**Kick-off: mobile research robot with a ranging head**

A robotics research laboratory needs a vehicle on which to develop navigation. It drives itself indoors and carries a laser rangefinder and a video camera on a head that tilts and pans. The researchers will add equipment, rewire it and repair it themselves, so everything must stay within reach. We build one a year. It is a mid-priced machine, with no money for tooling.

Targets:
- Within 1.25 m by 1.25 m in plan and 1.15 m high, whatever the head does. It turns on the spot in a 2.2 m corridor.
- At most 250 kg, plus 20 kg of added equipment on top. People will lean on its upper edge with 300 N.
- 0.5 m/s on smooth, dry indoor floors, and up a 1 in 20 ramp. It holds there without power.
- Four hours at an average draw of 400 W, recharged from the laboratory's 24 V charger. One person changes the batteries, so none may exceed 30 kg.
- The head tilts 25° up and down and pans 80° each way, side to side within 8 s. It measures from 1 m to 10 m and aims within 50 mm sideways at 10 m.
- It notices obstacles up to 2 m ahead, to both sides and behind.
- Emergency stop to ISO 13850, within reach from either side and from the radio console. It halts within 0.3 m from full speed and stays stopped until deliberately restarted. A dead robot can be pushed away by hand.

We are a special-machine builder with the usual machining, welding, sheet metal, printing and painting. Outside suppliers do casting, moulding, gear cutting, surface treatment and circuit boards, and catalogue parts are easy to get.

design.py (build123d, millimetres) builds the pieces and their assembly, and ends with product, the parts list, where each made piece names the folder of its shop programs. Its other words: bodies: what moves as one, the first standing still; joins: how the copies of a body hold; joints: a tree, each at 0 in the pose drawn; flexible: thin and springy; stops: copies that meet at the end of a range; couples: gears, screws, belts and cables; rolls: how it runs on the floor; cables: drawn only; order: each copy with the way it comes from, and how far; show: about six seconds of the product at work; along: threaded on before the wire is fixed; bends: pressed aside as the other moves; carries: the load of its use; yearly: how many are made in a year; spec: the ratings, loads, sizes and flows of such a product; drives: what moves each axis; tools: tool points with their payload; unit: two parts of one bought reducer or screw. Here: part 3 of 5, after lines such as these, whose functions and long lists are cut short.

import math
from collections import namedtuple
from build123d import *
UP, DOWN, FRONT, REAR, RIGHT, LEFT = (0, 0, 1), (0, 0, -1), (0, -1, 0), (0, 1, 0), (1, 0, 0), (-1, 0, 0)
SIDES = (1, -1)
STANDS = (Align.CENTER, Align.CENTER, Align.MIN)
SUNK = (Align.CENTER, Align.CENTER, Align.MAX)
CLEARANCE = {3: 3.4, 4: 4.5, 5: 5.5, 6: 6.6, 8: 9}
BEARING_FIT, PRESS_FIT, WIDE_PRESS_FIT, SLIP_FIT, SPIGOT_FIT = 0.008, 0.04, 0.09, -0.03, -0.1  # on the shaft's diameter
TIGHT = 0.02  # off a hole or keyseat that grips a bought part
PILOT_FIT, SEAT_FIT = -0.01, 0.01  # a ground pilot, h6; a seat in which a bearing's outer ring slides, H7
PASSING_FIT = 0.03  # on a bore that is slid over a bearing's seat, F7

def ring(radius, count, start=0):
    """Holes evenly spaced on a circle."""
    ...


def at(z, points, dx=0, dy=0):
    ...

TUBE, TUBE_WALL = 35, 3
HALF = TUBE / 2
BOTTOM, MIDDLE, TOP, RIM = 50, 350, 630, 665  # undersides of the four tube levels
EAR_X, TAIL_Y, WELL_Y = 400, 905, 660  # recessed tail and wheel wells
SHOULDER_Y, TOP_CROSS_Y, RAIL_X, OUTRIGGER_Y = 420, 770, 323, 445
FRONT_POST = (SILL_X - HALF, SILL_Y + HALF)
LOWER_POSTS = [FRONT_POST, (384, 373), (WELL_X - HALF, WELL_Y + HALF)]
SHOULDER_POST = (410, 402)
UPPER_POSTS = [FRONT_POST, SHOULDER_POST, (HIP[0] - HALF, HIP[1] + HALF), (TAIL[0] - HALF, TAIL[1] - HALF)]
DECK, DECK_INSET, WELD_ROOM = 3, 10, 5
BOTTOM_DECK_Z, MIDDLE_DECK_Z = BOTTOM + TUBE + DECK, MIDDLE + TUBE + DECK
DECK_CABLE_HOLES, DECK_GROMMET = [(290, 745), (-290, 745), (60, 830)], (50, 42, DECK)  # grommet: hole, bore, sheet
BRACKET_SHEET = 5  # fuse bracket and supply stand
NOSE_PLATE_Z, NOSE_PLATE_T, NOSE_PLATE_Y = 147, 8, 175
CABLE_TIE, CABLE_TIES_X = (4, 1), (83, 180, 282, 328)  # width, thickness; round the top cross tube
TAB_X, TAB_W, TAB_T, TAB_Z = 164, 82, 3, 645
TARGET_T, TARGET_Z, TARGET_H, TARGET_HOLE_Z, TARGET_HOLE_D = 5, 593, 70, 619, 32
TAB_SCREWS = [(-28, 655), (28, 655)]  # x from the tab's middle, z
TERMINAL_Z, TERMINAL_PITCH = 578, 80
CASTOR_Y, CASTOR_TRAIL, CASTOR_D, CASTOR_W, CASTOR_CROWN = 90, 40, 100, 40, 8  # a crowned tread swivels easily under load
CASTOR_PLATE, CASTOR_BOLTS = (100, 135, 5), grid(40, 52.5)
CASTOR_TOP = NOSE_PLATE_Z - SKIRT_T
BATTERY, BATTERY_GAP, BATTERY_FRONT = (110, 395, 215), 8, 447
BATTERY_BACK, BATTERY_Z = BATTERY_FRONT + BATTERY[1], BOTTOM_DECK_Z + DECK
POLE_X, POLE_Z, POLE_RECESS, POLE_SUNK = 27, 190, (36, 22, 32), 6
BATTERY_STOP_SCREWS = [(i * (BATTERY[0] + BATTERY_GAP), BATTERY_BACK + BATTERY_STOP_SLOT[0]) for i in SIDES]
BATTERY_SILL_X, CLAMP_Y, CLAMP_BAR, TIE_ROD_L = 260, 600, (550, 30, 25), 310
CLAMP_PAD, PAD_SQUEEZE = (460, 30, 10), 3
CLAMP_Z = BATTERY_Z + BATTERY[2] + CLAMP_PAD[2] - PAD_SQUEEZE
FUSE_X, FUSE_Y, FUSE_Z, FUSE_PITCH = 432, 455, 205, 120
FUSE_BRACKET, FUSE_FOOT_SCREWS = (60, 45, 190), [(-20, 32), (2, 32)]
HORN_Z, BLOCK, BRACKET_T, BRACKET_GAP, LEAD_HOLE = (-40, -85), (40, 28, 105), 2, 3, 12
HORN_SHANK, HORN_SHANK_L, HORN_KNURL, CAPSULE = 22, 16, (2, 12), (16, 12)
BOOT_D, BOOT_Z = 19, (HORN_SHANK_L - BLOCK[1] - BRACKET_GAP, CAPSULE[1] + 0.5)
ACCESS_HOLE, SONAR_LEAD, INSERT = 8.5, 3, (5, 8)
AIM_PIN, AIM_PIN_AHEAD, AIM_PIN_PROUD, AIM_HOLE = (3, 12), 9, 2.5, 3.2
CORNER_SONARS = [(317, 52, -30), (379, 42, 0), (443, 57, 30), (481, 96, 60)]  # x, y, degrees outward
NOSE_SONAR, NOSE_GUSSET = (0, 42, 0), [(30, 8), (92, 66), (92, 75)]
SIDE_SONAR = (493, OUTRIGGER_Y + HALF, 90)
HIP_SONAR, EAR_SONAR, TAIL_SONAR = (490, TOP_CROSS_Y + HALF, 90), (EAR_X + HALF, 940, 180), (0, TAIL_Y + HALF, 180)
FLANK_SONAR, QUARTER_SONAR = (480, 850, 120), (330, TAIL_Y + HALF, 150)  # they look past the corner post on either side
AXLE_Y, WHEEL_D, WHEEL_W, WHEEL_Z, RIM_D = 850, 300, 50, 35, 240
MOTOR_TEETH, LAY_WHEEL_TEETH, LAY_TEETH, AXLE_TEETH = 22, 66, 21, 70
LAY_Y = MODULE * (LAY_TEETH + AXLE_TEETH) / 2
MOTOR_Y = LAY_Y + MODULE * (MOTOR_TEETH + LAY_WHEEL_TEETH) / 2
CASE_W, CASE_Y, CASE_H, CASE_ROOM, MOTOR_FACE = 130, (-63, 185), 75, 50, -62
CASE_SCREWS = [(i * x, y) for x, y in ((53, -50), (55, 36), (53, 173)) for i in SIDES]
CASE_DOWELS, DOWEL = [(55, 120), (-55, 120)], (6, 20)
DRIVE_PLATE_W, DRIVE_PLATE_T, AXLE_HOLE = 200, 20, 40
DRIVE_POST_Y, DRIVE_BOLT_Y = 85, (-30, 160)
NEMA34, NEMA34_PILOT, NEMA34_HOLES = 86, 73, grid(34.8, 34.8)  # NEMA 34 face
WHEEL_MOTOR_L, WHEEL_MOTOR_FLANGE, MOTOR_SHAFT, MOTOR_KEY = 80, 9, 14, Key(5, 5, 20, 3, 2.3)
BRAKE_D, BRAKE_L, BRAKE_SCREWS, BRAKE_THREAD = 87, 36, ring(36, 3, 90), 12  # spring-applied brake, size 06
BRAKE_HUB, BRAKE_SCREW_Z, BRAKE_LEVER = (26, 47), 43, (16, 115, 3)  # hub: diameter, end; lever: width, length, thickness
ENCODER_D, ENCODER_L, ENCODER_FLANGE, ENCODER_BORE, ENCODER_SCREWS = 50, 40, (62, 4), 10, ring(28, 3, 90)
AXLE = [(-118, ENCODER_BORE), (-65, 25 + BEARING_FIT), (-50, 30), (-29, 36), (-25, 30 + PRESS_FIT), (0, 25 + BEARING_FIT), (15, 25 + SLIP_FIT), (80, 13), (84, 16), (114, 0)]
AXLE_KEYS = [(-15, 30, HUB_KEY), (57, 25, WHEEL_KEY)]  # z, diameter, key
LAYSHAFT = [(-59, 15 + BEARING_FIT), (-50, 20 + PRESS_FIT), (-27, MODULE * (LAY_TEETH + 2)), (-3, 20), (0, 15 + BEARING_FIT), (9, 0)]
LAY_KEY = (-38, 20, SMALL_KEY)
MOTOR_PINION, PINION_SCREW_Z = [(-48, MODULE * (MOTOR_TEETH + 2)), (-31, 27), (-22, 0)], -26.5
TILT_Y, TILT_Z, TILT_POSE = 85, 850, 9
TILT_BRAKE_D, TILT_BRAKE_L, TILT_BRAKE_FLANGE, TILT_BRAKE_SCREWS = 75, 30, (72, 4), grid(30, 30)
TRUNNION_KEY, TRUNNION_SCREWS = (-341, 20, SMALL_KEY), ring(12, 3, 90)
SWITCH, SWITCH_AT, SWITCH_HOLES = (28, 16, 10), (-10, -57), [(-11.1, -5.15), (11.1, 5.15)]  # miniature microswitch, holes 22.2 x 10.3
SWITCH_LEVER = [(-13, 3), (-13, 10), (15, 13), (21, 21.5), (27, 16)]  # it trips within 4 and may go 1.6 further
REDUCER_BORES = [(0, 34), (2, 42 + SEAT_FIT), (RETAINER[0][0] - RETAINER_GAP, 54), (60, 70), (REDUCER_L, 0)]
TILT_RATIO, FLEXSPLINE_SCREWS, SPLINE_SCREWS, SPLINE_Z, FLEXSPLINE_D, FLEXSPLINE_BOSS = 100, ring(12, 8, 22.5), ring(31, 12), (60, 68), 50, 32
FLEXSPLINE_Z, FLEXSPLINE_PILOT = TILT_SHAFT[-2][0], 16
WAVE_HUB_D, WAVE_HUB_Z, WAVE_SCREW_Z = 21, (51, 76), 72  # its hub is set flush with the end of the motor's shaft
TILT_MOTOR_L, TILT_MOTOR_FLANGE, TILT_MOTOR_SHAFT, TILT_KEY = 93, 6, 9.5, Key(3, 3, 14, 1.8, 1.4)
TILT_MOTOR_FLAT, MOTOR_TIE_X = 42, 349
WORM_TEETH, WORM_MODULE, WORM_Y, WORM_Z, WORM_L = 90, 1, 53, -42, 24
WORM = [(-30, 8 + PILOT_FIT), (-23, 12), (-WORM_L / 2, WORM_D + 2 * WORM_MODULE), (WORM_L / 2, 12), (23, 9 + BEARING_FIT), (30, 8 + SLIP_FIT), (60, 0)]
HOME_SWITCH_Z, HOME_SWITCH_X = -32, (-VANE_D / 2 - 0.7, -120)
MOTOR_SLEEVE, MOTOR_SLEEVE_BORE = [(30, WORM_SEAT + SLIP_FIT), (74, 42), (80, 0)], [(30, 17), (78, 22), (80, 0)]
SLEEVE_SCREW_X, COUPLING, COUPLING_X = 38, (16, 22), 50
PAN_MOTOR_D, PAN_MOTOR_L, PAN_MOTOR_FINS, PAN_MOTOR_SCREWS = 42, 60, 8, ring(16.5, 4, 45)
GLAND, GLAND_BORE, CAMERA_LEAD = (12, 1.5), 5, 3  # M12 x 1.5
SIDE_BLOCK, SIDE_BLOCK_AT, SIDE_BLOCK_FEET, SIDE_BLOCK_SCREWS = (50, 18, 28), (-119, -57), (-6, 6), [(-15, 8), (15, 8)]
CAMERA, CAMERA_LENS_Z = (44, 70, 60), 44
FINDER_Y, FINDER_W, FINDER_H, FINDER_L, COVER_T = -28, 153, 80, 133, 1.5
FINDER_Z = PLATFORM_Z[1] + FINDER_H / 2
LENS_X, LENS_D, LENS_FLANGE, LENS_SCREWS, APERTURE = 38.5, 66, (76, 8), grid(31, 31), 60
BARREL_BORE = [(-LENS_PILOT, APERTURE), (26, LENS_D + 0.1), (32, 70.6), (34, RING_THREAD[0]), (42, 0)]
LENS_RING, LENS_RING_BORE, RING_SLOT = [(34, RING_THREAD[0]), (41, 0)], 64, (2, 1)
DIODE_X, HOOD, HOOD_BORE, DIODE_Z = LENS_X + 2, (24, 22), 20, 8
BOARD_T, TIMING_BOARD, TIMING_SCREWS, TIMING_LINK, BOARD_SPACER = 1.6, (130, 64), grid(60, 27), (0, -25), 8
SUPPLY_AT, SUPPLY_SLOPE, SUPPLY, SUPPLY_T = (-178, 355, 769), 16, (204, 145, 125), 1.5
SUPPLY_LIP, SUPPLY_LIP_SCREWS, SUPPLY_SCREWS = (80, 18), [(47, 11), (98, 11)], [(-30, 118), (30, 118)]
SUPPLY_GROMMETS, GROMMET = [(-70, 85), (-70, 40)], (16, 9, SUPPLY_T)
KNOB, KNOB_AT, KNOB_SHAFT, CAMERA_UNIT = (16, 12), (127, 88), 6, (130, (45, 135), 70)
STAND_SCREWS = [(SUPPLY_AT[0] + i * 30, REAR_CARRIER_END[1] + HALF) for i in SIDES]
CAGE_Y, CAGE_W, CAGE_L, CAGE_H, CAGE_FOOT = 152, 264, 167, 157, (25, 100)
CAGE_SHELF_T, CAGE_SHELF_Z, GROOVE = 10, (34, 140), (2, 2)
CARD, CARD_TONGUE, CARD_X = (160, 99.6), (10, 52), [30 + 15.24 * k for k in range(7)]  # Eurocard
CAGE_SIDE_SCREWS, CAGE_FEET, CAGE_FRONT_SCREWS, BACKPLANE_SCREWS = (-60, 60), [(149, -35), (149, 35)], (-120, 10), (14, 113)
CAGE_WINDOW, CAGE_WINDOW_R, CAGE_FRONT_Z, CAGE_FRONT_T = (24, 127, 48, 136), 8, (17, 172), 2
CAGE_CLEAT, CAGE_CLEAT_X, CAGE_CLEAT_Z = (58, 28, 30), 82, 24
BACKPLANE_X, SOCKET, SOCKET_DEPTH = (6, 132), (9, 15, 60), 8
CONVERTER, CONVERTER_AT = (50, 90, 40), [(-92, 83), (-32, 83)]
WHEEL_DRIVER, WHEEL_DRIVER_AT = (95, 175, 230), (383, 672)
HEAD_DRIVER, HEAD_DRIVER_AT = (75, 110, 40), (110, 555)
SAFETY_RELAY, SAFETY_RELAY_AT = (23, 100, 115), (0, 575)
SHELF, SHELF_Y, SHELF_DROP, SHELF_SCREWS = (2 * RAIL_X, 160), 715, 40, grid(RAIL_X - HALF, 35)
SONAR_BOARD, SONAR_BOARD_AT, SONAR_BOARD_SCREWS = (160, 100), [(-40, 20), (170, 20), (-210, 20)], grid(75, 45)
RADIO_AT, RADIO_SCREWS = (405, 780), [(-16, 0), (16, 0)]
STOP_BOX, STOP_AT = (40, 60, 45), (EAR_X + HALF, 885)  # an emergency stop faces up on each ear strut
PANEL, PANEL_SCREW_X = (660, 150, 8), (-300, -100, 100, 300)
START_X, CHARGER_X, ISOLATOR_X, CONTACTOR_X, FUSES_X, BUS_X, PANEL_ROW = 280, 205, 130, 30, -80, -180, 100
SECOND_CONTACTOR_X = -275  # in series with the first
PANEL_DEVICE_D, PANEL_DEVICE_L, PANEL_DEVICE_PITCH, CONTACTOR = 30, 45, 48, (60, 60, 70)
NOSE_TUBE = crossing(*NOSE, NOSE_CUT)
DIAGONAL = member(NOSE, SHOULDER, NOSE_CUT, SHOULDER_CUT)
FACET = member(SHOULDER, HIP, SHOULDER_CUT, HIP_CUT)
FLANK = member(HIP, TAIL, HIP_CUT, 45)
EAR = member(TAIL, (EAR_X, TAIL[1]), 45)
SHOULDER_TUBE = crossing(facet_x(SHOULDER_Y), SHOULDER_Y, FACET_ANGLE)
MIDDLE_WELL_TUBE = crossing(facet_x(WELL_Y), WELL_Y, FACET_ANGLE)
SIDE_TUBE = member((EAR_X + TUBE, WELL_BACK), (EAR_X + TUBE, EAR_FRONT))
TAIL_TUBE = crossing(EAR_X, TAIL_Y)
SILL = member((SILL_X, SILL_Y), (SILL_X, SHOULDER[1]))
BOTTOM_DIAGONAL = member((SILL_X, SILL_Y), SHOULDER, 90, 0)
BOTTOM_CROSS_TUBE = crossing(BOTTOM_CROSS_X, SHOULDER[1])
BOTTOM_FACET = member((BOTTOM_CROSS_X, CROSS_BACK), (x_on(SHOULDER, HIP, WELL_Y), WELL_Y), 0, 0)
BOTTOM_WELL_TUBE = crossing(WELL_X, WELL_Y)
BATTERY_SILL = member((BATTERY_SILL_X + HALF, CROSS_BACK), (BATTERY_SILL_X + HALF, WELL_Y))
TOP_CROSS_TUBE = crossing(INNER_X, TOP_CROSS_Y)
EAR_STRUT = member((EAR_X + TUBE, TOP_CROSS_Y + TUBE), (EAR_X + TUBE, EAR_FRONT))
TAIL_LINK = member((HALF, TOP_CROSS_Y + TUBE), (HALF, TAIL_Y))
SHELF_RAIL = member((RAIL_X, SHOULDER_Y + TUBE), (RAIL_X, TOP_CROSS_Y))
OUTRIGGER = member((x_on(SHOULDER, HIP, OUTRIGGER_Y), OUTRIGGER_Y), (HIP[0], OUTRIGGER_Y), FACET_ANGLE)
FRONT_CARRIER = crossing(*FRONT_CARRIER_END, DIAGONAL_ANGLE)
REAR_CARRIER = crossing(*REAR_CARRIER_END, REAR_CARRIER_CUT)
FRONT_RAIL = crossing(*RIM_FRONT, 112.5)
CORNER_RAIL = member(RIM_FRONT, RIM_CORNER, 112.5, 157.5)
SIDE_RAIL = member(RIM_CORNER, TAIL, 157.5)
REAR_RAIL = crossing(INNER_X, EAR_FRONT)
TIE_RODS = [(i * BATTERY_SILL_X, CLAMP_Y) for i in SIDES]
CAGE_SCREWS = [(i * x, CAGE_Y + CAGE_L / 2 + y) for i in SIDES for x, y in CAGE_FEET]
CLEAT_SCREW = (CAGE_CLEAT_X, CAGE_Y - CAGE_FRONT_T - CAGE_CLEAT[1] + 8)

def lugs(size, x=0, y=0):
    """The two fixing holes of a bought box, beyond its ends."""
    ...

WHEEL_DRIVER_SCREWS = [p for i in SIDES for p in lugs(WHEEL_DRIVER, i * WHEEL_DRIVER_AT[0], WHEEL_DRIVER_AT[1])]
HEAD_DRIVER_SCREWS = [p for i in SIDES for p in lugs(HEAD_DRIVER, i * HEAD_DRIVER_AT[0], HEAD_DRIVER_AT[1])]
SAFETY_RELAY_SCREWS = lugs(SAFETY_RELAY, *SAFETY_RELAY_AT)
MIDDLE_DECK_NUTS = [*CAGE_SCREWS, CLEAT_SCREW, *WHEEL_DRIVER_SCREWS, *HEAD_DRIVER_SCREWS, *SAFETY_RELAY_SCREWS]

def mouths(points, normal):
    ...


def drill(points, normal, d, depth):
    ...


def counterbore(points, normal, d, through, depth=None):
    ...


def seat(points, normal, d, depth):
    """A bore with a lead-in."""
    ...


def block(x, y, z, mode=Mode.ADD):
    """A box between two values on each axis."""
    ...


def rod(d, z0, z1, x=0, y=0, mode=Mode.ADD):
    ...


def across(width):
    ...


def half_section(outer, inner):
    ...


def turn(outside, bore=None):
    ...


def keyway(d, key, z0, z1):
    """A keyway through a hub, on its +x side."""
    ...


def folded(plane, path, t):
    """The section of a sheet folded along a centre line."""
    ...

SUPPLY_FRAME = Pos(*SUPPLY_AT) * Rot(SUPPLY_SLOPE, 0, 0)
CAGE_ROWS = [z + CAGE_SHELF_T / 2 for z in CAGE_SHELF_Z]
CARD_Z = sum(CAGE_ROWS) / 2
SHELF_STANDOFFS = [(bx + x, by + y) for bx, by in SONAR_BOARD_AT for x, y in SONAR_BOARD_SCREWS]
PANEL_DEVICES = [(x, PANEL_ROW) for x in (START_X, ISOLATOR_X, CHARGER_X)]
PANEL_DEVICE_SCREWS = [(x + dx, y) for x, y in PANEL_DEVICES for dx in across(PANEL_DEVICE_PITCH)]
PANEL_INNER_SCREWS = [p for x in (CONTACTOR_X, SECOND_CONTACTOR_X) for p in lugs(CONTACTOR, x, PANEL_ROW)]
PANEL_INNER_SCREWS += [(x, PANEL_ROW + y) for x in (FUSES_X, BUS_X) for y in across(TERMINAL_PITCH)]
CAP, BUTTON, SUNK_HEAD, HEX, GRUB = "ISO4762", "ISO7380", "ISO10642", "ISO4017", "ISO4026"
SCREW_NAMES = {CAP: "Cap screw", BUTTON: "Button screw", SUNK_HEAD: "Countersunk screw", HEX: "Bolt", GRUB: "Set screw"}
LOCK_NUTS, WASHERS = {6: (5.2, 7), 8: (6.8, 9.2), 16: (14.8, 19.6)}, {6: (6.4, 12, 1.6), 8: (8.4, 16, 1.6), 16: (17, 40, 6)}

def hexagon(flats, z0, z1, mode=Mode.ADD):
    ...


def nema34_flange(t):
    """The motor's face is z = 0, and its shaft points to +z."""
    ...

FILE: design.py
def make_wheel_motor():
    with BuildPart() as part:
        nema34_flange(WHEEL_MOTOR_FLANGE)
        Box(NEMA34, NEMA34, WHEEL_MOTOR_L, align=SUNK)
        drill(at(-WHEEL_MOTOR_L, NEMA34_HOLES), DOWN, 26, WHEEL_MOTOR_L - WHEEL_MOTOR_FLANGE)
        drill(at(0, NEMA34_HOLES), UP, CLEARANCE[5], WHEEL_MOTOR_FLANGE)
        rod(MOTOR_SHAFT + 0.1, -WHEEL_MOTOR_L, 2, mode=Mode.SUBTRACT)
        rod(50.4, -68, -12, mode=Mode.SUBTRACT)
        drill(at(-WHEEL_MOTOR_L, BRAKE_SCREWS), DOWN, 4, BRAKE_THREAD)
    return part.part


def make_wheel_rotor():
    with BuildPart() as part:
        rod(MOTOR_SHAFT, -WHEEL_MOTOR_L - BRAKE_HUB[1], 40)
        rod(50, -67.9, -12.1)
        for z in (16, -WHEEL_MOTOR_L - 26):
            block((0, MOTOR_SHAFT / 2 + MOTOR_KEY.height - MOTOR_KEY.shaft_depth), across(MOTOR_KEY.width), (z, z + MOTOR_KEY.length))
    return part.part


def make_wheel_brake():
    """The lever on its back hangs down, within reach from the tail; it latches the brake open, so that the robot can be pushed."""
    width, length, t = BRAKE_LEVER
    with BuildPart() as part:
        turn([(0, BRAKE_D), (BRAKE_L, 0)], [(0, 56), (14, 28), (BRAKE_L, 0)])
        drill(at(BRAKE_L, BRAKE_SCREWS), UP, CLEARANCE[4], BRAKE_L)
        with BuildSketch(Plane.XY.offset(BRAKE_L)):
            Circle(24)
            Rectangle(width, length, align=(Align.CENTER, Align.MAX))
            Circle(15, mode=Mode.SUBTRACT)
        extrude(amount=t)
        with mouths([(0, -length, BRAKE_L + t / 2)], REAR):
            Cylinder(width / 2 + 1, 40, align=STANDS)  # grip
        block(across(width), (-BRAKE_D / 2 - 10, -BRAKE_D / 2 + 4), (BRAKE_L - 12, BRAKE_L))  # the switch that the lever rests on
    return part.part


def make_wheel_brake_disc():
    hub, end = BRAKE_HUB
    with BuildPart() as part:
        turn([(4, 55), (13.8, hub), (end, 0)], MOTOR_SHAFT + SEAT_FIT)
        keyway(MOTOR_SHAFT, MOTOR_KEY, 0, end)
        drill([(-hub / 2, 0, BRAKE_SCREW_Z)], LEFT, 4, hub / 2)
    return part.part


def make_encoder():
    with BuildPart() as part:
        turn([(0, ENCODER_FLANGE[0]), (ENCODER_FLANGE[1], ENCODER_D), (ENCODER_L - 5, ENCODER_D - 8), (ENCODER_L, 0)], [(0, 16.1), (12, 36.4), (16, 16.1), (ENCODER_L, 0)])
        drill(at(ENCODER_FLANGE[1], ENCODER_SCREWS), UP, CLEARANCE[3], ENCODER_FLANGE[1])
    return part.part


def make_encoder_hub():
    with BuildPart() as part:
        turn([(1, 16), (12.1, 36), (15.9, 16), (ENCODER_L + 2, 0)], ENCODER_BORE)
    return part.part


def make_tilt_motor():
    with BuildPart() as part:
        nema34_flange(TILT_MOTOR_FLANGE)
        turn([(-TILT_MOTOR_L, NEMA34 - 1), (4 - TILT_MOTOR_L, NEMA34 - 3), (5 - TILT_MOTOR_L, NEMA34 - 1), (-1, 0)])
        block(across(NEMA34), (TILT_MOTOR_FLAT, NEMA34), (6 - TILT_MOTOR_L, -TILT_MOTOR_L / 2), Mode.SUBTRACT)  # for its rating plate
        rod(TILT_MOTOR_SHAFT + 0.1, -85, 2, mode=Mode.SUBTRACT)
        rod(46.4, -75, -15, mode=Mode.SUBTRACT)
    return part.part


def make_tilt_rotor():
    with BuildPart() as part:
        rod(TILT_MOTOR_SHAFT, -84, 30)
        rod(46, -74.9, -15.1)
        block((0, -TILT_MOTOR_SHAFT / 2 - TILT_KEY.height + TILT_KEY.shaft_depth), across(TILT_KEY.width), (14, 14 + TILT_KEY.length))
    return part.part


def make_circular_spline():
    with BuildPart() as part:
        turn([(SPLINE_Z[0], REDUCER_BORES[3][1] + PILOT_FIT), (SPLINE_Z[1], 0)], FLEXSPLINE_D + 0.4)
        drill(at(SPLINE_Z[1], SPLINE_SCREWS), UP, CLEARANCE[3], SPLINE_Z[1] - SPLINE_Z[0])
    return part.part


def make_flexspline():
    z = FLEXSPLINE_Z
    with BuildPart() as part:
        rod(FLEXSPLINE_D, z + 3, SPLINE_Z[1])
        rod(FLEXSPLINE_D - 1.6, z + 4, SPLINE_Z[1], mode=Mode.SUBTRACT)
        rod(FLEXSPLINE_BOSS, z, z + 5)
        seat([(0, 0, z)], DOWN, FLEXSPLINE_PILOT, 5)
        drill(at(z + 5, FLEXSPLINE_SCREWS), UP, CLEARANCE[5], 5)
    return part.part


def make_wave_generator():
    start, end = WAVE_HUB_Z
    with BuildPart() as part:
        turn([(start, WAVE_HUB_D), (SPLINE_Z[0], FLEXSPLINE_D - 1.8), (SPLINE_Z[1], WAVE_HUB_D), (end, 0)], TILT_MOTOR_SHAFT + SEAT_FIT)
        keyway(TILT_MOTOR_SHAFT, TILT_KEY, start, end)
        drill([(-WAVE_HUB_D / 2, 0, WAVE_SCREW_Z)], LEFT, 4, WAVE_HUB_D / 2)
    return part.part


def make_tilt_brake():
    side, t = TILT_BRAKE_FLANGE
    with BuildPart() as part:
        with BuildSketch():
            RectangleRounded(side, side, 4)
        extrude(amount=t)
        turn([(0, TILT_BRAKE_D), (TILT_BRAKE_L, 0)])
        rod(34.2, 0, TILT_BRAKE_L, mode=Mode.SUBTRACT)
        rod(62, 17.8, 24.2, mode=Mode.SUBTRACT)
        drill(at(t, TILT_BRAKE_SCREWS), UP, CLEARANCE[4], t)
    return part.part


def make_tilt_brake_disc():
    with BuildPart() as part:
        turn([(4, 34), (18, 61), (24, 34), (TILT_BRAKE_L + 1, 0)], TRUNNION_KEY[1] + PASSING_FIT)
        keyway(*TRUNNION_KEY[1:], 0, TILT_BRAKE_L + 1)
    return part.part


def make_limit_switch():
    lever = make_switch_lever()
    with BuildPart() as part:
        Box(*SWITCH, align=STANDS)
        drill(at(SWITCH[2], SWITCH_HOLES), UP, 3.2, SWITCH[2])
        add(lever, mode=Mode.SUBTRACT)
    return part.part


def make_switch_lever():
    with BuildPart() as part:
        extrude(folded(Plane.XY.offset(2), SWITCH_LEVER, 0.4), SWITCH[2] - 4, UP)
    return part.part


def make_pan_motor():
    pitch = (PAN_MOTOR_L - 4) / PAN_MOTOR_FINS
    with BuildPart() as part:
        rod(PAN_MOTOR_D - 9, -PAN_MOTOR_L, 0)
        rod(PAN_MOTOR_D, -7, 0)
        turn([(-PAN_MOTOR_L - 4, PAN_MOTOR_D - 14), (1 - PAN_MOTOR_L, 0)])  # end cap
        for k in range(PAN_MOTOR_FINS):
            rod(PAN_MOTOR_D, k * pitch - PAN_MOTOR_L, k * pitch - PAN_MOTOR_L + 3)
        rod(MOTOR_SLEEVE_BORE[1][1] + SLIP_FIT, 0, 1.5)
        rod(5.1, -55, 2, mode=Mode.SUBTRACT)
        rod(20.4, -48, -10, mode=Mode.SUBTRACT)
        drill(at(0, PAN_MOTOR_SCREWS), UP, 3, 5)
    return part.part


def make_pan_rotor():
    with BuildPart() as part:
        rod(5, -54, 18)
        rod(20, -47.9, -10.1)
    return part.part


def make_coupling():
    d, length = COUPLING
    with BuildPart() as part:
        turn([(0, d), (length, 0)], [(0, WORM[5][1]), (length / 2, 5), (length, 0)])
        for k, z in enumerate((8, 10, 12, 14)):
            block((0, (-1) ** k * d), across(2 * d), (z - 0.25, z + 0.25), Mode.SUBTRACT)
    return part.part


def make_home_switch():
    length = HOME_SWITCH_X[0] - HOME_SWITCH_X[1]
    with BuildPart() as part:
        turn([(0, 8), (length - 22, 12), (length - 10, 10), (length, 0)])
    return part.part


def make_lens():
    z0, z1, clear = BARREL_BORE[1][0], LENS_RING[0][0], LENS_RING_BORE / 2 - 0.5
    with BuildPart() as part:
        with BuildSketch(Plane.XZ):
            with BuildLine():
                Polyline((0, z1 + 7), (0, z0), (LENS_D / 2, z0), (LENS_D / 2, z1), (clear, z1))
                TangentArc((0, z1 + 7), (clear, z1), tangent=(1, 0))
            make_face()
        revolve(axis=Axis.Z)
    return part.part


def make_diode_module():
    with BuildPart() as part:
        turn([(0, HOOD[0]), (HOOD[1], 0)])
        rod(HOOD_BORE, DIODE_Z, HOOD[1], mode=Mode.SUBTRACT)
    return part.part


def make_camera():
    width, length, height = CAMERA
    with BuildPart() as part:
        block(across(width), (0, length), (0, height))
        fillet(part.edges().filter_by(Axis.Y), 3)
        with mouths([(0, 0, CAMERA_LENS_Z)], FRONT):
            Cylinder(13, 14, align=STANDS)
        drill([(0, -14, CAMERA_LENS_Z)], FRONT, 20, 4)
        drill([(x, 0, z) for x, z in SIDE_BLOCK_SCREWS], FRONT, 4, 10)
    return part.part


def make_capsule():
    with BuildPart() as part:
        turn([(0, CAPSULE[0]), (CAPSULE[1], 0)])
        for x in across(10):
            rod(1, -6, 0, x)
    return part.part


def make_battery():
    """Its rear face is y = 0; both poles lie sunk in it, above the lid's seam and the handle."""
    (width, length, height), (wide, deep, high) = BATTERY, POLE_RECESS
    with BuildPart() as part:
        block(across(width), (-length, 0), (0, height))
        fillet(part.edges() - part.edges().group_by(Axis.Z)[-1], 4)
        block(across(width), (-length, 0), (height - 48, height - 46), Mode.SUBTRACT)
        block(across(width - 4), (2 - length, -2), (height - 48, height - 46))  # the seam under the lid
        for x in across(2 * POLE_X):
            block((x - wide / 2, x + wide / 2), (-deep, 0), (POLE_Z - high / 2, POLE_Z + high / 2), Mode.SUBTRACT)
            with mouths([(x, -deep, POLE_Z)], REAR):
                Cylinder(9, deep - POLE_SUNK, align=STANDS)
        block(across(width - 16), (0, 38), (90, 104))  # handle
        block(across(width - 28), (0, 28), (90, 104), Mode.SUBTRACT)
    return part.part


def make_clamp_pad():
    with BuildPart() as part:
        Box(*CLAMP_PAD, align=SUNK)
    return part.part


def make_box(size, fins=0):
    """A driver, converter or contactor, with a lug at each end."""
    width, length, height = size
    with BuildPart() as part:
        Box(width, length, height, align=STANDS)
        chamfer(part.edges().group_by(Axis.Z)[-1], min(width, height) / 16)
        block(across(width / 2), across(length + 26), (0, 2))
        drill(at(2, lugs(size)), UP, CLEARANCE[4], 2)
        for k in range(fins):
            y = length * ((k + 1) / (fins + 1) - 0.5)
            for i in SIDES:
                block((i * width / 2, i * (width / 2 - 5)), (y - 2, y + 2), (5, 0.75 * height), Mode.SUBTRACT)
    return part.part


def make_stop_button():
    top = STOP_BOX[2]
    with BuildPart() as part:
        add(make_box(STOP_BOX))
        turn([(top - 1, 22), (top + 12, 38), (top + 28, 0)])
    return part.part


def make_terminal_block(pitch, width, ways):
    """Its base is z = 0, with a fixing hole at each end."""
    with BuildPart() as part:
        Box(width, pitch + 14, 4, align=STANDS)
        Box(width, pitch - 12, 26, align=STANDS)
        step = (pitch - 12) / ways
        for k in range(ways):
            y = (k + 0.5) * step - (pitch - 12) / 2
            block(across(width), (y - step / 2 + 2, y + step / 2 - 2), (20, 26), Mode.SUBTRACT)
            for i in SIDES:
                drill([(i * width / 2, y, 12)], (i, 0, 0), 6, 5)
        drill([(0, y, 4) for y in across(pitch)], UP, CLEARANCE[4], 4)
    return part.part


def make_motor_terminal():
    with BuildPart() as part:
        Box(24, 22, 14, align=STANDS)
        for x in (-8, 8):
            block((x - 2, x + 2), across(22), (11, 14), Mode.SUBTRACT)
        counterbore([(0, 0, 14)], UP, 3, 14, 8)
    return part.part


def make_panel_device(knob_d, knob_h):
    """A button, switch or socket, with its flange on z = 0 and its body behind."""
    with BuildPart() as part:
        Box(PANEL_DEVICE_PITCH + 12, 40, 4, align=STANDS)
        turn([(-PANEL_DEVICE_L, PANEL_DEVICE_D), (12, knob_d), (12 + knob_h, 0)])
        drill([(x, 0, 4) for x in across(PANEL_DEVICE_PITCH)], UP, CLEARANCE[4], 4)
    return part.part


def make_radio():
    with BuildPart() as part:
        block(across(60), (-8, 60), (0, 3))
        block(across(60), (7, 60), (3, 72))
        block(across(60), (26, 60), (72, 112))
        block((-26, 14), (7, 10), (26, 48), Mode.SUBTRACT)
        for k in range(4):
            block((7 * k - 25, 7 * k - 21), (26, 29), (84, 102), Mode.SUBTRACT)  # vents
            block((5 * k - 24, 5 * k - 21), (8, 10), (28, 38))  # terminals
        block(across(60), (7, 9), (66, 68), Mode.SUBTRACT)  # the seam of its lid
        with mouths([(-30, 45, 104)], LEFT):
            Cylinder(4, 22, align=STANDS)  # aerial
        drill(at(3, RADIO_SCREWS), UP, CLEARANCE[4], 3)
    return part.part


def make_camera_unit():
    (width, length, height), (y, z) = CAMERA_UNIT, (KNOB_AT[0], KNOB_AT[1] - SUPPLY_T)
    with BuildPart() as part:
        block(across(width), length, (0, height))
        block((width / 4, width / 2), (y - 8, y + 8), (height, z + 8))  # gain control
        drill([(width / 2, y, z)], RIGHT, KNOB_SHAFT - TIGHT, 10)
        drill(at(0, SUPPLY_SCREWS), DOWN, 4, 10)
    return part.part


def make_gain_knob():
    """The case's side is z = 0."""
    d, length = KNOB
    with BuildPart() as part:
        turn([((CAMERA_UNIT[0] - SUPPLY[0]) / 2 - 10, KNOB_SHAFT), (1, d), (1 + length, 0)])
        drill(at(1 + length, ring(d / 2 + 0.5, 12)), UP, 2, length)
    return part.part


def make_grommet(hole, bore, sheet):
    with BuildPart() as part:
        rod(hole + 3, -sheet - 2, 2)
        rod(hole + 4, -sheet, 0, mode=Mode.SUBTRACT)
        rod(hole, -sheet, 0)
        rod(bore, -sheet - 2, 2, mode=Mode.SUBTRACT)
    return part.part


def make_capsule_boot():
    """It keeps the sender's ringing out of the block; the bracket shuts it in, and its neck grips the lead."""
    back, front = BOOT_Z
    with BuildPart() as part:
        rod(BOOT_D + 0.3, back, front)
        rod(LEAD_HOLE, back - BRACKET_T - 2, back)
        drill([(0, 0, front)], UP, 0.94 * CAPSULE[0], front)
        drill([(0, 0, 0)], UP, 12, 10)
        drill([(0, 0, 0)], UP, SONAR_LEAD, -2 * back)
    return part.part


def make_gland():
    with BuildPart() as part:
        rod(GLAND[0], -8, 5.5)
        hexagon(15, 0, 3.5)
        revolve(half_section([(5.5, 8.4), (16, 8.4), (22, 6)], [(5.5, 0), (22, 0)]), Axis.Z)
        rod(GLAND_BORE, -8, 22, mode=Mode.SUBTRACT)
    return part.part


def make_card_socket():
    width, height, length = SOCKET
    with BuildPart() as part:
        Box(width, length, height, align=STANDS)
        block(across(BOARD_T + 0.1), across(CARD_TONGUE[1] + 0.4), (height - SOCKET_DEPTH, height), Mode.SUBTRACT)
    return part.part


def make_tie_mount():
    with BuildPart() as part:
        Box(25, 12, 2, align=STANDS)
        Box(9, 8, 5, align=STANDS)
        block(across(5), across(8), (2, 3.5), Mode.SUBTRACT)
        drill([(-8.5, 0, 2)], UP, 3.5, 2)
    return part.part

def make_cable_tie():
    """It lies round a tube that runs along z."""
    width, t = CABLE_TIE
    with BuildPart() as part:
        with BuildSketch():
            RectangleRounded(TUBE + 2 * t, TUBE + 2 * t, t)
            Rectangle(TUBE, TUBE, mode=Mode.SUBTRACT)
        extrude(amount=width / 2, both=True)
        block((HALF - 6, HALF), (HALF, HALF + 5), across(width + 3))  # its head
    return part.part


# ---------------------------------------------------------------- Putting it together
PLACES, BODIES, JOINS, ORDER, SCREWS, STOPS = {}, {"chassis": []}, [], [], {}, []


def vector(v):
    return [round(c, 5) for c in v]


class Bench:
    """A stage of the assembly. Places and ways are given in its own frame."""

    def __init__(self, frame=Location(), body="chassis", steps=None):
        self.frame, self.body, self.steps = frame, body, [] if steps is None else steps

    def on(self, frame=Location(), body=None):
        """The same stage, in a frame of one of its pieces."""
        return Bench(self.frame * frame, body or self.body, self.steps)

    def aside(self, frame=Location(), body=None):
        """A group that is built first and fitted whole."""
        return Bench(self.frame * frame, body or self.body)

    def point(self, *p):
        return vector((self.frame * Pos(*p)).position)

    def way(self, way):
        return vector((self.frame * Pos(*way)).position - self.frame.position)

    def copy(self, name, place, body=None):
        PLACES.setdefault(name, []).append(self.frame * place)
        BODIES.setdefault(body or self.body, []).append(copy := f"{name}-{len(PLACES[name])}")
        return copy

    def step(self, copies, way, travel, **how):
        move = {"path": [self.way(w) for w in way]} if isinstance(way, list) else {"from": self.way(way), "travel": travel}
        self.steps.append({"put": copies, **move, **how} if self.steps else {"put": copies})
        return copies

    def put(self, name, places=(Location(),), way=UP, travel=120, body=None, **how):
        places = [places] if isinstance(places, Location) else places
        return self.step([self.copy(name, place, body) for place in places], way, travel, **how)

    def unit(self, parts, place=Location(), way=UP, travel=120):
        """The fixed and moving parts of one bought unit: (name, body) or (name, body, place)."""
        return self.step([self.copy(name, place * (more[0] if more else Location()), body) for name, body, *more in parts], way, travel)

    def bearing(self, number, place, turns_with, stands_with, way=UP, travel=120):
        return self.unit([(f"Bearing {number} inner ring", turns_with), (f"Bearing {number} outer ring", stands_with)], place, way, travel)

    def fit(self, name, group, way=UP, travel=150, **how):
        ORDER.append({"group": name, "steps": group.steps})
        self.step([f"@{name}"], way, travel, **how)

    def screws(self, kind, d, length, points, normal, body=None, travel=0):
        SCREWS[name := f"{SCREW_NAMES[kind]} M{d}x{length}"] = f"{kind} M{d}x{length}"
        return self.put(name, [Plane(p, z_dir=normal).location for p in points], normal, travel or length + 8, body)

    def nuts(self, d, points, normal, washer=True, path=None):
        places = [Plane(p, z_dir=normal).location for p in points]
        if washer:
            self.put(f"Washer M{d}", places, path or normal, 30)
        self.put(f"Lock nut M{d}", [p * Pos(0, 0, WASHERS[d][2] if washer else 0) for p in places], path or normal, 25)

    def rivet_nuts(self, points, normal, tubes):
        """Set in the frame's tubes, after welding."""
        nuts = self.put("Rivet nut M4", [Plane(p, z_dir=normal).location for p in points], normal, 20)
        JOINS.extend([nut, tubes[k * len(tubes) // len(nuts)], "crimp"] for k, nut in enumerate(nuts))  # they are upset behind the wall

    def clinch_nuts(self, d, points, normal, sheet):
        join("press", self.put(f"Clinch nut M{d}", [Plane(p, z_dir=normal).location for p in points], normal, 10), sheet)

    def key(self, z, d, key):
        return self.put(f"Key {key.width}x{key.height}x{key.length}", Pos(d / 2 - key.shaft_depth, 0, z), RIGHT, 20)


def join(how, new, *others):
    """Joins copies to others: right to right and left to left, or all to a single one."""
    for other in others:
        count = max(len(new), len(other))
        JOINS.extend([new[k % len(new)], other[k % len(other)], how] for k in range(count))


def weld(new, *others):
    join("weld", new, *others)  # TIG; sheets are stitched
    return new


def laid(tube, level):
    return Pos(tube.x, tube.y, level + HALF) * Rot(0, 0, tube.heading)


def turned_over(tube, level):
    """The right tube, and the same turned over for the left."""
    return [laid(tube, level), Pos(0, 0, level + HALF) * Rot(0, 180, 0) * laid(tube, -HALF)]


def twins(tube, level):
    return [laid(tube, level), Pos(-2 * tube.x, 0) * laid(tube, level)]


def posts(level, x, y, sides=SIDES):
    return [Pos(i * x, y, level + TUBE) * Rot(0, 0, 90 - 90 * i) * Rot(0, -90, 0) for i in sides]


def facing(origin, normal):
    """A frame whose z is level and whose y is up."""
    return Plane(origin, x_dir=Vector(UP).cross(Vector(normal)), z_dir=normal).location


# Screws in metal get thread locker; the battery leads' lugs get insulating boots, which are left out
robot = Bench()
OFF_THE_RODS = [(0, -45, 0), (0, 0, -34), (-950, 0, 0)]  # from the tie rods' tops, under the middle frame and out at the side


def build_storey_ring(level, diagonal, posts_below):
    """The outline of the middle or top frame, on the posts under it."""
    diagonals = weld(robot.put(diagonal, turned_over(DIAGONAL, level)), *posts_below[:2])
    nose = weld(robot.put("Nose tube", laid(NOSE_TUBE, level)), diagonals)
    facets = weld(robot.put("Facet", turned_over(FACET, level)), diagonals)
    flanks = weld(robot.put("Flank", turned_over(FLANK, level)), facets)
    ears = weld(robot.put("Ear", turned_over(EAR, level)), flanks)
    shoulder = weld(robot.put("Shoulder tube", laid(SHOULDER_TUBE, level)), facets)
    return nose, diagonals, facets, flanks, ears, shoulder


def lay_deck(name, level, nuts, *tubes):
    """Its nuts are pressed in on the bench."""
    bench = robot.aside(Pos(0, 0, level + TUBE))
    deck = bench.put(name)
    for d, points in nuts.items():
        bench.clinch_nuts(d, at(0, points), DOWN, deck)
    robot.fit(name.lower(), bench, UP, 300)
    return weld(deck, *tubes)


def build_frame():
    cross = robot.put("Bottom cross tube", laid(BOTTOM_CROSS_TUBE, BOTTOM))
    sills = weld(robot.put("Sill", twins(SILL, BOTTOM)), cross)
    diagonals = weld(robot.put("Bottom diagonal", turned_over(BOTTOM_DIAGONAL, BOTTOM)), cross, sills)
    facets = weld(robot.put("Bottom facet", turned_over(BOTTOM_FACET, BOTTOM)), cross)
    battery_sills = weld(robot.put("Battery sill", twins(BATTERY_SILL, BOTTOM)), cross)
    well = weld(robot.put("Bottom well tube", laid(BOTTOM_WELL_TUBE, BOTTOM)), facets, battery_sills)
    sides = weld(robot.put("Side tube", twins(SIDE_TUBE, BOTTOM)), well)
    tail = weld(robot.put("Bottom tail tube", laid(TAIL_TUBE, BOTTOM)), sides)
    lower = [weld(robot.put("Lower post", posts(BOTTOM, *xy)), under) for xy, under in zip(LOWER_POSTS, (sills, diagonals, well))]
    drive_posts = [weld(robot.put("Drive post", posts(BOTTOM, EAR_X + HALF, AXLE_Y + i * DRIVE_POST_Y)), sides) for i in SIDES]
    weld(robot.put("Wheel guard", [facing((0, WELL_Y + HALF, BOTTOM + TUBE), way) for way in (FRONT, REAR)]), lower[2], well)
    nose_plate = weld(robot.put("Nose plate", Pos(0, 0, NOSE_PLATE_Z), FRONT, 200), lower[0])
    deck = lay_deck("Bottom deck", BOTTOM, {4: [(FUSE_X + x, FUSE_Y + y) for x, y in FUSE_FOOT_SCREWS], 6: BATTERY_STOP_SCREWS}, cross, sills, well, tail)
    tray = weld(robot.put("Battery tray", Pos(0, 0, BOTTOM_DECK_Z), UP, 300), deck)
    weld(robot.put("Battery cleat", [Pos(0, CLAMP_Y, BATTERY_Z) * Rot(0, 0, turn) for turn in (0, 180)]), tray)

    middle_nose, diagonals, facets, flanks, ears, _ = build_storey_ring(MIDDLE, "Middle diagonal", lower)
    well = weld(robot.put("Middle well tube", laid(MIDDLE_WELL_TUBE, MIDDLE)), facets)
    weld(lower[2], facets)
    sides = weld(robot.put("Side tube", twins(SIDE_TUBE, MIDDLE)), well, ears, *drive_posts)
    tail = weld(robot.put("Middle tail tube", laid(TAIL_TUBE, MIDDLE)), sides)
    weld(robot.put("Nose gusset", Pos(0, 0, MIDDLE - DECK), FRONT, 100), diagonals)
    drilled = {(FRONT_POST, -1): "Drilled post", (SHOULDER_POST, 1): "Terminal post"}
    upper = [[robot.put(drilled.get((xy, i), "Upper post"), posts(MIDDLE, *xy, [i]))[0] for i in SIDES] for xy in UPPER_POSTS]
    for pair, under in zip(upper, (diagonals, diagonals, flanks, ears)):
        weld(pair, under)
    lay_deck("Middle deck", MIDDLE, {4: MIDDLE_DECK_NUTS}, diagonals, flanks, tail)

    top_nose, diagonals, facets, flanks, ears, shoulder = build_storey_ring(TOP, "Top diagonal", upper)
    weld(upper[2], flanks)
    weld(upper[3], ears)
    cross = weld(robot.put("Top cross tube", laid(TOP_CROSS_TUBE, TOP)), flanks)
    struts = weld(robot.put("Ear strut", twins(EAR_STRUT, TOP)), cross, ears)
    weld(robot.put("Rear sonar plate", [Pos(0, 0, TOP + DECK / 2) * Rot(0, turn, 0) for turn in (0, 180)]), struts, flanks)
    tail = weld(robot.put("Top tail tube", laid(TAIL_TUBE, TOP)), struts)
    weld(robot.put("Tail link", laid(TAIL_LINK, TOP)), cross, tail)
    weld(robot.put("Shelf rail", twins(SHELF_RAIL, TOP)), shoulder, cross)
    right, left = turned_over(OUTRIGGER, TOP)
    outriggers = weld(robot.put("Right outrigger", right) + robot.put("Left outrigger", left), facets)
    weld(robot.put("Front carrier", laid(FRONT_CARRIER, RIM)), diagonals)
    weld(robot.put("Rear carrier", laid(REAR_CARRIER, RIM)), shoulder)
    weld(robot.put("Nose post", way=FRONT), nose_plate, middle_nose, top_nose)

    front = weld(robot.put("Front rail", laid(FRONT_RAIL, RIM)), top_nose)
    corners = weld(robot.put("Corner rail", turned_over(CORNER_RAIL, RIM)), front)
    rails = weld(robot.put("Side rail", turned_over(SIDE_RAIL, RIM)), corners, outriggers, flanks)
    weld(robot.put("Rear rail", laid(REAR_RAIL, RIM)), rails, ears)
    weld(robot.put("Sonar plate", [Pos(0, 0, RIM - DECK / 2) * Rot(0, turn, 0) for turn in (0, 180)], FRONT, 200), front, rails)
    weld(robot.put("Tab", Pos(TAB_X, 0)), front)
    plate = robot.on(facing((TAB_X, -TAB_T, 0), REAR))
    plate.put("Sight plate", way=FRONT)
    plate.screws(BUTTON, 3, 8, at(TARGET_T, TAB_SCREWS), UP)
    join("snap", robot.put("Deck grommet", [Pos(x, y, MIDDLE_DECK_Z) for x, y in DECK_CABLE_HOLES], UP, 20), ["Middle deck-1"])
    robot.put("Tie rod", [Pos(x, y, BOTTOM - 10 + TIE_ROD_L) for x, y in TIE_RODS], DOWN, 300)
    robot.put("Crush sleeve M6", [Pos(x, y, BOTTOM) for x, y in TIE_RODS], DOWN, 50)
    robot.nuts(6, at(BOTTOM, TIE_RODS), DOWN, washer=False)
    for z in (BATTERY_Z + DECK, CLAMP_Z - LOCK_NUTS[6][0]):  # one nut locks each rod to the frame, and one sets the clamp bar's height
        robot.put("Nut M6", [Pos(x, y, z) for x, y in TIE_RODS], [(0, 0, MIDDLE + 2 - z), *OFF_THE_RODS])
    ties = [facing((x, TOP_CROSS_Y + HALF, TOP + HALF), RIGHT) for x in CABLE_TIES_X]
    join("tie", robot.put("Cable tie", ties, in_place="tied"), cross)


def build_castor():
    castor = robot.on(Pos(0, CASTOR_Y))
    castor.put("Castor skirt", Pos(0, 0, NOSE_PLATE_Z), DOWN)
    wheel = facing((0, -CASTOR_TRAIL, CASTOR_D / 2), RIGHT)
    castor.unit([("Castor plate", "chassis"), ("Castor fork", "castor fork"), ("Castor wheel", "castor wheel", wheel)], way=DOWN)
    castor.screws(HEX, 8, 30, at(CASTOR_TOP - CASTOR_PLATE[2], CASTOR_BOLTS), DOWN)
    castor.nuts(8, at(NOSE_PLATE_Z + NOSE_PLATE_T, CASTOR_BOLTS), UP)


def fit_encoder(bench, body, shaft):
    """On the face z = 0 of the bench's frame."""
    _, hub = bench.unit([("Encoder", "chassis"), ("Encoder hub", body)])
    join("clamp", [hub], shaft)
    bench.screws(CAP, 3, 8, at(ENCODER_FLANGE[1], ENCODER_SCREWS), UP, "chassis")


def drive_frame(side):
    return facing((side * (EAR_X + TUBE), AXLE_Y, WHEEL_D / 2), (side, 0, 0))


def build_drive(side, name):
    wheel, lay, rotor = f"{name} wheel", f"{name} layshaft", f"{name} rotor"
    drive = robot.aside(drive_frame(side))
    case = drive.put("Gear case")
    join("press", drive.put("Dowel 6x20", [Pos(x, y, -DOWEL[1] / 2) for x, y in CASE_DOWELS]), case)

    # Each shaft gets its gear and both bearings on the press; the outer rings slide in their seats.
    gears = drive.aside()
    shaft = gears.on(body=wheel)
    axle = shaft.put("Axle")
    join("press", shaft.key(*AXLE_KEYS[0]), axle)
    join("press", shaft.put("Axle gear", travel=160), axle)
    for z, way in ((AXLE[1][0], DOWN), (0, UP)):
        join("press", shaft.bearing("6205", Pos(0, 0, z), wheel, "chassis", way)[:1], axle)
    cluster = drive.aside(Pos(0, LAY_Y) * Rot(0, 0, -90), lay)
    layshaft = cluster.put("Layshaft")
    join("press", cluster.key(*LAY_KEY), layshaft)
    join("press", cluster.put("Lay wheel", way=DOWN), layshaft)
    for z, way in ((LAYSHAFT[0][0], DOWN), (0, UP)):
        join("press", cluster.bearing("6002", Pos(0, 0, z), lay, "chassis", way)[:1], layshaft)
    gears.fit(f"{name} cluster", cluster, REAR)
    drive.fit(f"{name} gears", gears)
    drive.put("Drive plate", travel=130)
    drive.screws(CAP, 6, 35, at(DRIVE_PLATE_T, CASE_SCREWS), UP)
    fit_encoder(drive.on(Pos(0, 0, -CASE_H) * Rot(0, 180, 0)), wheel, axle)

    motor = drive.aside(Pos(0, MOTOR_Y, MOTOR_FACE))
    keyed = Rot(0, 0, 180 / MOTOR_TEETH - 90)
    motor.unit([("Wheel motor", "chassis"), ("Wheel rotor", rotor, keyed)])
    pinion = motor.on(keyed * Pos(0, 0, -MOTOR_FACE), rotor)
    pinion.put("Motor pinion")
    pinion.screws(GRUB, 4, 6, [(-MOTOR_SHAFT / 2 - 6, 0, PINION_SCREW_Z)], LEFT)
    brake = motor.on(Pos(0, 0, -WHEEL_MOTOR_L) * Rot(0, 180, 0))
    keyed = Rot(0, 0, 270 - 180 / MOTOR_TEETH)
    brake.unit([("Wheel brake", "chassis"), ("Wheel brake disc", rotor, keyed)])
    brake.on(keyed, rotor).screws(GRUB, 4, 6, [(-MOTOR_SHAFT / 2 - 6, 0, BRAKE_SCREW_Z)], LEFT)
    brake.screws(CAP, 4, 45, at(BRAKE_L, BRAKE_SCREWS), UP)
    drive.fit(f"{name} motor", motor, DOWN)
    drive.screws(CAP, 5, 16, at(MOTOR_FACE - WHEEL_MOTOR_FLANGE, NEMA34_HOLES, dy=MOTOR_Y), DOWN)

    outside = robot.on(drive_frame(side))
    bolts = [(i * DRIVE_POST_Y, y) for i in SIDES for y in DRIVE_BOLT_Y]
    outside.put("Crush sleeve M8", [Pos(x, y, TUBE_WALL - TUBE) for x, y in bolts], UP, 50)
    outside.fit(f"{name} drive", drive, UP, 320)
    outside.screws(HEX, 8, 70, at(DRIVE_PLATE_T, bolts), UP)
    outside.nuts(8, at(-TUBE, bolts), DOWN, path=[(0, 0, -220), (side * 400, 0, 0)])
    hub = outside.on(body=wheel)
    hub.put("Wheel sleeve")
    join("press", hub.key(*AXLE_KEYS[1]), axle)
    hub.unit([("Wheel centre", wheel), ("Tyre", wheel)])
    hub.nuts(16, [(0, 0, WHEEL_Z + WHEEL_W)], UP)


CAGE_FRAME = Pos(0, CAGE_Y, MIDDLE_DECK_Z)
SHELF_FRAME = Pos(0, SHELF_Y, TOP - SHELF_DROP - DECK)
PANEL_FRAME = facing((0, TAIL_Y + TUBE, MIDDLE), FRONT)


def build_card_cage():
    cage = robot.aside(CAGE_FRAME)
    cage.put("Cage shelf", Pos(0, 0, CAGE_ROWS[0]))
    floor = CAGE_SHELF_Z[0] + CAGE_SHELF_T
    for name, xy in zip(("Converter 5 V", "Converter 12 V"), CONVERTER_AT):
        cage.put(name, Pos(*xy, floor))
        cage.screws(CAP, 4, 10, at(floor + 2, lugs(CONVERTER, *xy)), UP)
    for turn in (0, 180):
        side = cage.on(Pos(0, CAGE_L / 2) * Rot(0, 0, turn))
        side.put("Cage side", way=RIGHT)
        side.screws(BUTTON, 4, 8, [(CAGE_W / 2 + DECK, y, CAGE_ROWS[0]) for y in CAGE_SIDE_SCREWS], RIGHT)
    cage.put("Cage shelf", Pos(0, 0, CAGE_ROWS[1]))
    for i in SIDES:
        cage.screws(BUTTON, 4, 8, [(i * (CAGE_W / 2 + DECK), CAGE_L / 2 + y, CAGE_ROWS[1]) for y in CAGE_SIDE_SCREWS], (i, 0, 0))
    middle = sum(BACKPLANE_X) / 2
    bus = cage.aside(facing((middle, CAGE_L + BOARD_T, CARD_Z), FRONT))
    backplane = bus.put("Backplane")
    join("solder", bus.put("Card socket", [Pos(x - middle, 0, BOARD_T) for x in CARD_X]), backplane)
    cage.fit("backplane", bus, REAR)
    cage.screws(CAP, 3, 8, [(x, CAGE_L + BOARD_T, z) for x in BACKPLANE_SCREWS for z in CAGE_ROWS], REAR)
    for name, slots in (("Processor card", CARD_X[:4]), ("Axis card", CARD_X[4:])):
        cage.put(name, [facing((x + BOARD_T / 2, 0, CARD_Z), LEFT) * Rot(0, 0, 180) for x in slots], FRONT, 180)
    front = cage.aside(facing((0, 0, 0), FRONT))
    front.clinch_nuts(4, [(CAGE_CLEAT_X, CAGE_CLEAT_Z, 0)], DOWN, front.put("Cage front"))
    cage.fit("cage front", front, FRONT)
    cage.screws(BUTTON, 4, 8, [(x, -CAGE_FRONT_T, z) for x in CAGE_FRONT_SCREWS for z in CAGE_ROWS], FRONT)
    cage.put("Cage cleat", Pos(CAGE_CLEAT_X, -CAGE_FRONT_T), FRONT)
    cage.screws(BUTTON, 4, 6, [(CAGE_CLEAT_X, -2 * CAGE_FRONT_T, CAGE_CLEAT_Z)], FRONT)
    robot.fit("card cage", cage, [(0, 0, 8), (0, 900, 0)])
    robot.screws(BUTTON, 4, 8, at(MIDDLE_DECK_Z + DECK, CAGE_SCREWS), UP)
    robot.screws(BUTTON, 4, 8, at(MIDDLE_DECK_Z + CAGE_FRONT_T, [CLEAT_SCREW]), UP)


def build_electrics():
    from_tail = [(0, 0, 6), (0, 550, 0)]
    for name, (x, y), screws in (("Wheel driver", WHEEL_DRIVER_AT, WHEEL_DRIVER_SCREWS), ("Head driver", HEAD_DRIVER_AT, HEAD_DRIVER_SCREWS)):
        robot.put(name, [Pos(i * x, y, MIDDLE_DECK_Z) for i in SIDES], from_tail)
        robot.screws(BUTTON, 4, 8, at(MIDDLE_DECK_Z + 2, screws), UP)
    robot.put("Safety relay", Pos(*SAFETY_RELAY_AT, MIDDLE_DECK_Z), from_tail)
    robot.screws(BUTTON, 4, 8, at(MIDDLE_DECK_Z + 2, SAFETY_RELAY_SCREWS), UP)

    shelf = robot.aside(SHELF_FRAME)
    shelf.put("Board shelf")
    shelf.put("Board spacer", [Pos(x, y, DECK) for x, y in SHELF_STANDOFFS])
    shelf.put("Sonar board", [Pos(x, y, DECK + BOARD_SPACER) for x, y in SONAR_BOARD_AT])
    shelf.screws(CAP, 3, 14, at(DECK + BOARD_SPACER + BOARD_T, SHELF_STANDOFFS), UP)
    shelf.put("Shelf spacer", [Pos(x, y, DECK) for x, y in SHELF_SCREWS])
    robot.rivet_nuts(at(TOP, SHELF_SCREWS, dy=SHELF_Y), DOWN, ["Shelf rail-1", "Shelf rail-2"])
    robot.fit("board shelf", shelf, [(0, 0, -5), (0, 400, 0)])
    robot.on(SHELF_FRAME).screws(CAP, 4, 55, at(0, SHELF_SCREWS), DOWN)

    panel = robot.aside(PANEL_FRAME)
    panel.put("Power panel")
    for name, (x, y) in zip(("Start button", "Isolator", "Charging socket"), PANEL_DEVICES):
        panel.put(name, Pos(x, y, -PANEL[2]) * Rot(0, 180, 0), DOWN)
    panel.screws(CAP, 4, 12, at(-PANEL[2] - 4, PANEL_DEVICE_SCREWS), DOWN)
    panel.put("Contactor", [Pos(x, PANEL_ROW) for x in (CONTACTOR_X, SECOND_CONTACTOR_X)])
    panel.screws(BUTTON, 4, 10, at(2, PANEL_INNER_SCREWS[:4]), UP)
    panel.put("Terminal block", Pos(BUS_X, PANEL_ROW))
    panel.put("Fuse block", Pos(FUSES_X, PANEL_ROW))
    panel.screws(CAP, 4, 12, at(4, PANEL_INNER_SCREWS[4:]), UP)
    robot.on(PANEL_FRAME).rivet_nuts([(x, HALF, 0) for x in PANEL_SCREW_X], DOWN, ["Middle tail tube-1"])
    robot.fit("power panel", panel, REAR)
    robot.on(PANEL_FRAME).screws(BUTTON, 4, 20, [(x, HALF, -PANEL[2]) for x in PANEL_SCREW_X], DOWN)

    fuse = robot.aside(Pos(FUSE_X, FUSE_Y, BOTTOM_DECK_Z))
    fuse.put("Fuse bracket")
    holder = fuse.on(facing((0, 0, FUSE_Z - BOTTOM_DECK_Z), FRONT))
    holder.put("Main fuse")
    holder.screws(BUTTON, 4, 10, [(0, y, 4) for y in across(FUSE_PITCH)], UP)
    robot.fit("main fuse", fuse, RIGHT)
    robot.screws(BUTTON, 4, 10, at(BOTTOM_DECK_Z + BRACKET_SHEET, FUSE_FOOT_SCREWS, FUSE_X, FUSE_Y), UP)
    strip = robot.on(facing((SHOULDER_POST[0] + HALF, SHOULDER_POST[1], TERMINAL_Z), RIGHT))
    strip.rivet_nuts([(0, y, 0) for y in across(TERMINAL_PITCH)], UP, ["Terminal post-1"])
    strip.put("Terminal block")
    strip.screws(CAP, 4, 14, [(0, y, 4) for y in across(TERMINAL_PITCH)], UP)
    robot.rivet_nuts(at(RIM, RADIO_SCREWS, *RADIO_AT), UP, ["Top cross tube-1"])
    robot.put("Radio modem", Pos(*RADIO_AT, RIM))
    robot.screws(CAP, 4, 14, at(RIM + 3, RADIO_SCREWS, *RADIO_AT), UP)
    feet = [p for i in SIDES for p in lugs(STOP_BOX, i * STOP_AT[0], STOP_AT[1])]
    robot.rivet_nuts(at(RIM, feet), UP, ["Ear strut-1", "Ear strut-2"])
    robot.put("Stop button", [Pos(i * STOP_AT[0], STOP_AT[1], RIM) for i in SIDES])
    robot.screws(CAP, 4, 12, at(RIM + 2, feet), UP)

    supply = robot.aside(SUPPLY_FRAME)
    chassis = supply.put("Supply chassis")
    for i in SIDES:
        supply.clinch_nuts(3, [(i * (SUPPLY[0] / 2 - 2 * SUPPLY_T), y, z) for y, z in SUPPLY_LIP_SCREWS], (-i, 0, 0), chassis)
    unit = supply.put("Camera unit", Pos(0, 0, SUPPLY_T))
    join("snap", supply.put("Grommet", [facing((x, 0, z), FRONT) for x, z in SUPPLY_GROMMETS], FRONT), chassis)
    supply.put("Supply cover", travel=140)
    for i in SIDES:
        supply.screws(BUTTON, 3, 6, [(i * SUPPLY[0] / 2, y, z) for y, z in SUPPLY_LIP_SCREWS], (i, 0, 0))
    join("press", supply.put("Gain knob", facing((SUPPLY[0] / 2, *KNOB_AT), RIGHT), RIGHT, 60), unit)
    robot.rivet_nuts(at(RIM + TUBE, STAND_SCREWS), UP, ["Rear carrier-1"])
    robot.put("Supply stand")
    robot.screws(CAP, 4, 16, at(RIM + TUBE + BRACKET_SHEET, STAND_SCREWS), UP)
    robot.on(SUPPLY_FRAME).fit("camera supply", supply)
    robot.on(SUPPLY_FRAME).screws(CAP, 4, 14, at(-BRACKET_SHEET, SUPPLY_SCREWS), DOWN)


# Each station: x, y, the height it hangs from, degrees from straight ahead, the wall it hangs under, and its horns.
CREAM, AMBER = "Horn", "Amber horn"
STATIONS = [(i * x, y, RIM - DECK, i * turn, DECK, (AMBER if k == 0 or (i, k) == (1, 2) else CREAM, AMBER if k == 0 else CREAM)) for i in SIDES for k, (x, y, turn) in enumerate(CORNER_SONARS)]
STATIONS += [(i * x, y, TOP, i * turn, TUBE_WALL, (CREAM, CREAM)) for x, y, turn in (SIDE_SONAR, HIP_SONAR, EAR_SONAR) for i in SIDES]
STATIONS += [(x, y, z, turn, above, (CREAM, CREAM)) for (x, y, turn), z, above in ((TAIL_SONAR, TOP, TUBE_WALL), (NOSE_SONAR, MIDDLE - DECK, DECK))]
STATIONS += [(i * x, y, TOP, i * turn, above, (CREAM, CREAM)) for (x, y, turn), above in ((FLANK_SONAR, DECK), (QUARTER_SONAR, TUBE_WALL)) for i in SIDES]


def build_sonars():
    for k, (x, y, z, turn, above, horns) in enumerate(STATIONS, 1):
        frame = Pos(x, y, z) * Rot(0, 0, turn)
        station = robot.aside(frame)
        holder = station.put("Horn block")
        join("press", station.put("Insert M4x8", Pos(0, 0, -BRACKET_T), travel=15), holder)  # set with heat
        for name, height in zip(horns, HORN_Z):
            place = facing((0, HORN_SHANK_L - BLOCK[1] / 2, height), FRONT)
            horn = station.put(name, place, FRONT, 40)
            join("press", horn, holder)
            sensor = station.aside(place)
            join("press", sensor.put("Capsule boot"), sensor.put("Capsule", travel=25), horn)
            station.fit(f"capsule {len(PLACES['Capsule'])}", sensor, REAR, 40)
        station.put("Horn bracket", way=REAR, travel=50)
        station.screws(BUTTON, 4, 10, [(0, 0, -BLOCK[2] - 2 * BRACKET_T)], DOWN)
        join("press", station.put("Dowel 3x12", Pos(0, -AIM_PIN_AHEAD, AIM_PIN_PROUD - AIM_PIN[1]), travel=20), holder)
        robot.on(frame).fit(f"sonar {k}", station, [(0, 0, -15), (0, 75, 0), (300, -250, 0)] if (x, y, turn) == NOSE_SONAR else [(0, 0, -6), (0, -150, 0)])
        robot.screws(CAP, 4, 14, [(x, y, z + above)], UP, travel=50)


HEAD_FRAME = Pos(0, TILT_Y, TILT_Z) * Rot(-TILT_POSE, 0, 0)
TILT_AXIS = facing((0, TILT_Y, TILT_Z), RIGHT)
TILTED = Rot(0, 0, -TILT_POSE)
WORM_FRAME = facing((0, WORM_Y, WORM_Z), RIGHT)
FINDER_FRAME = facing((0, FINDER_Y, FINDER_Z), FRONT)
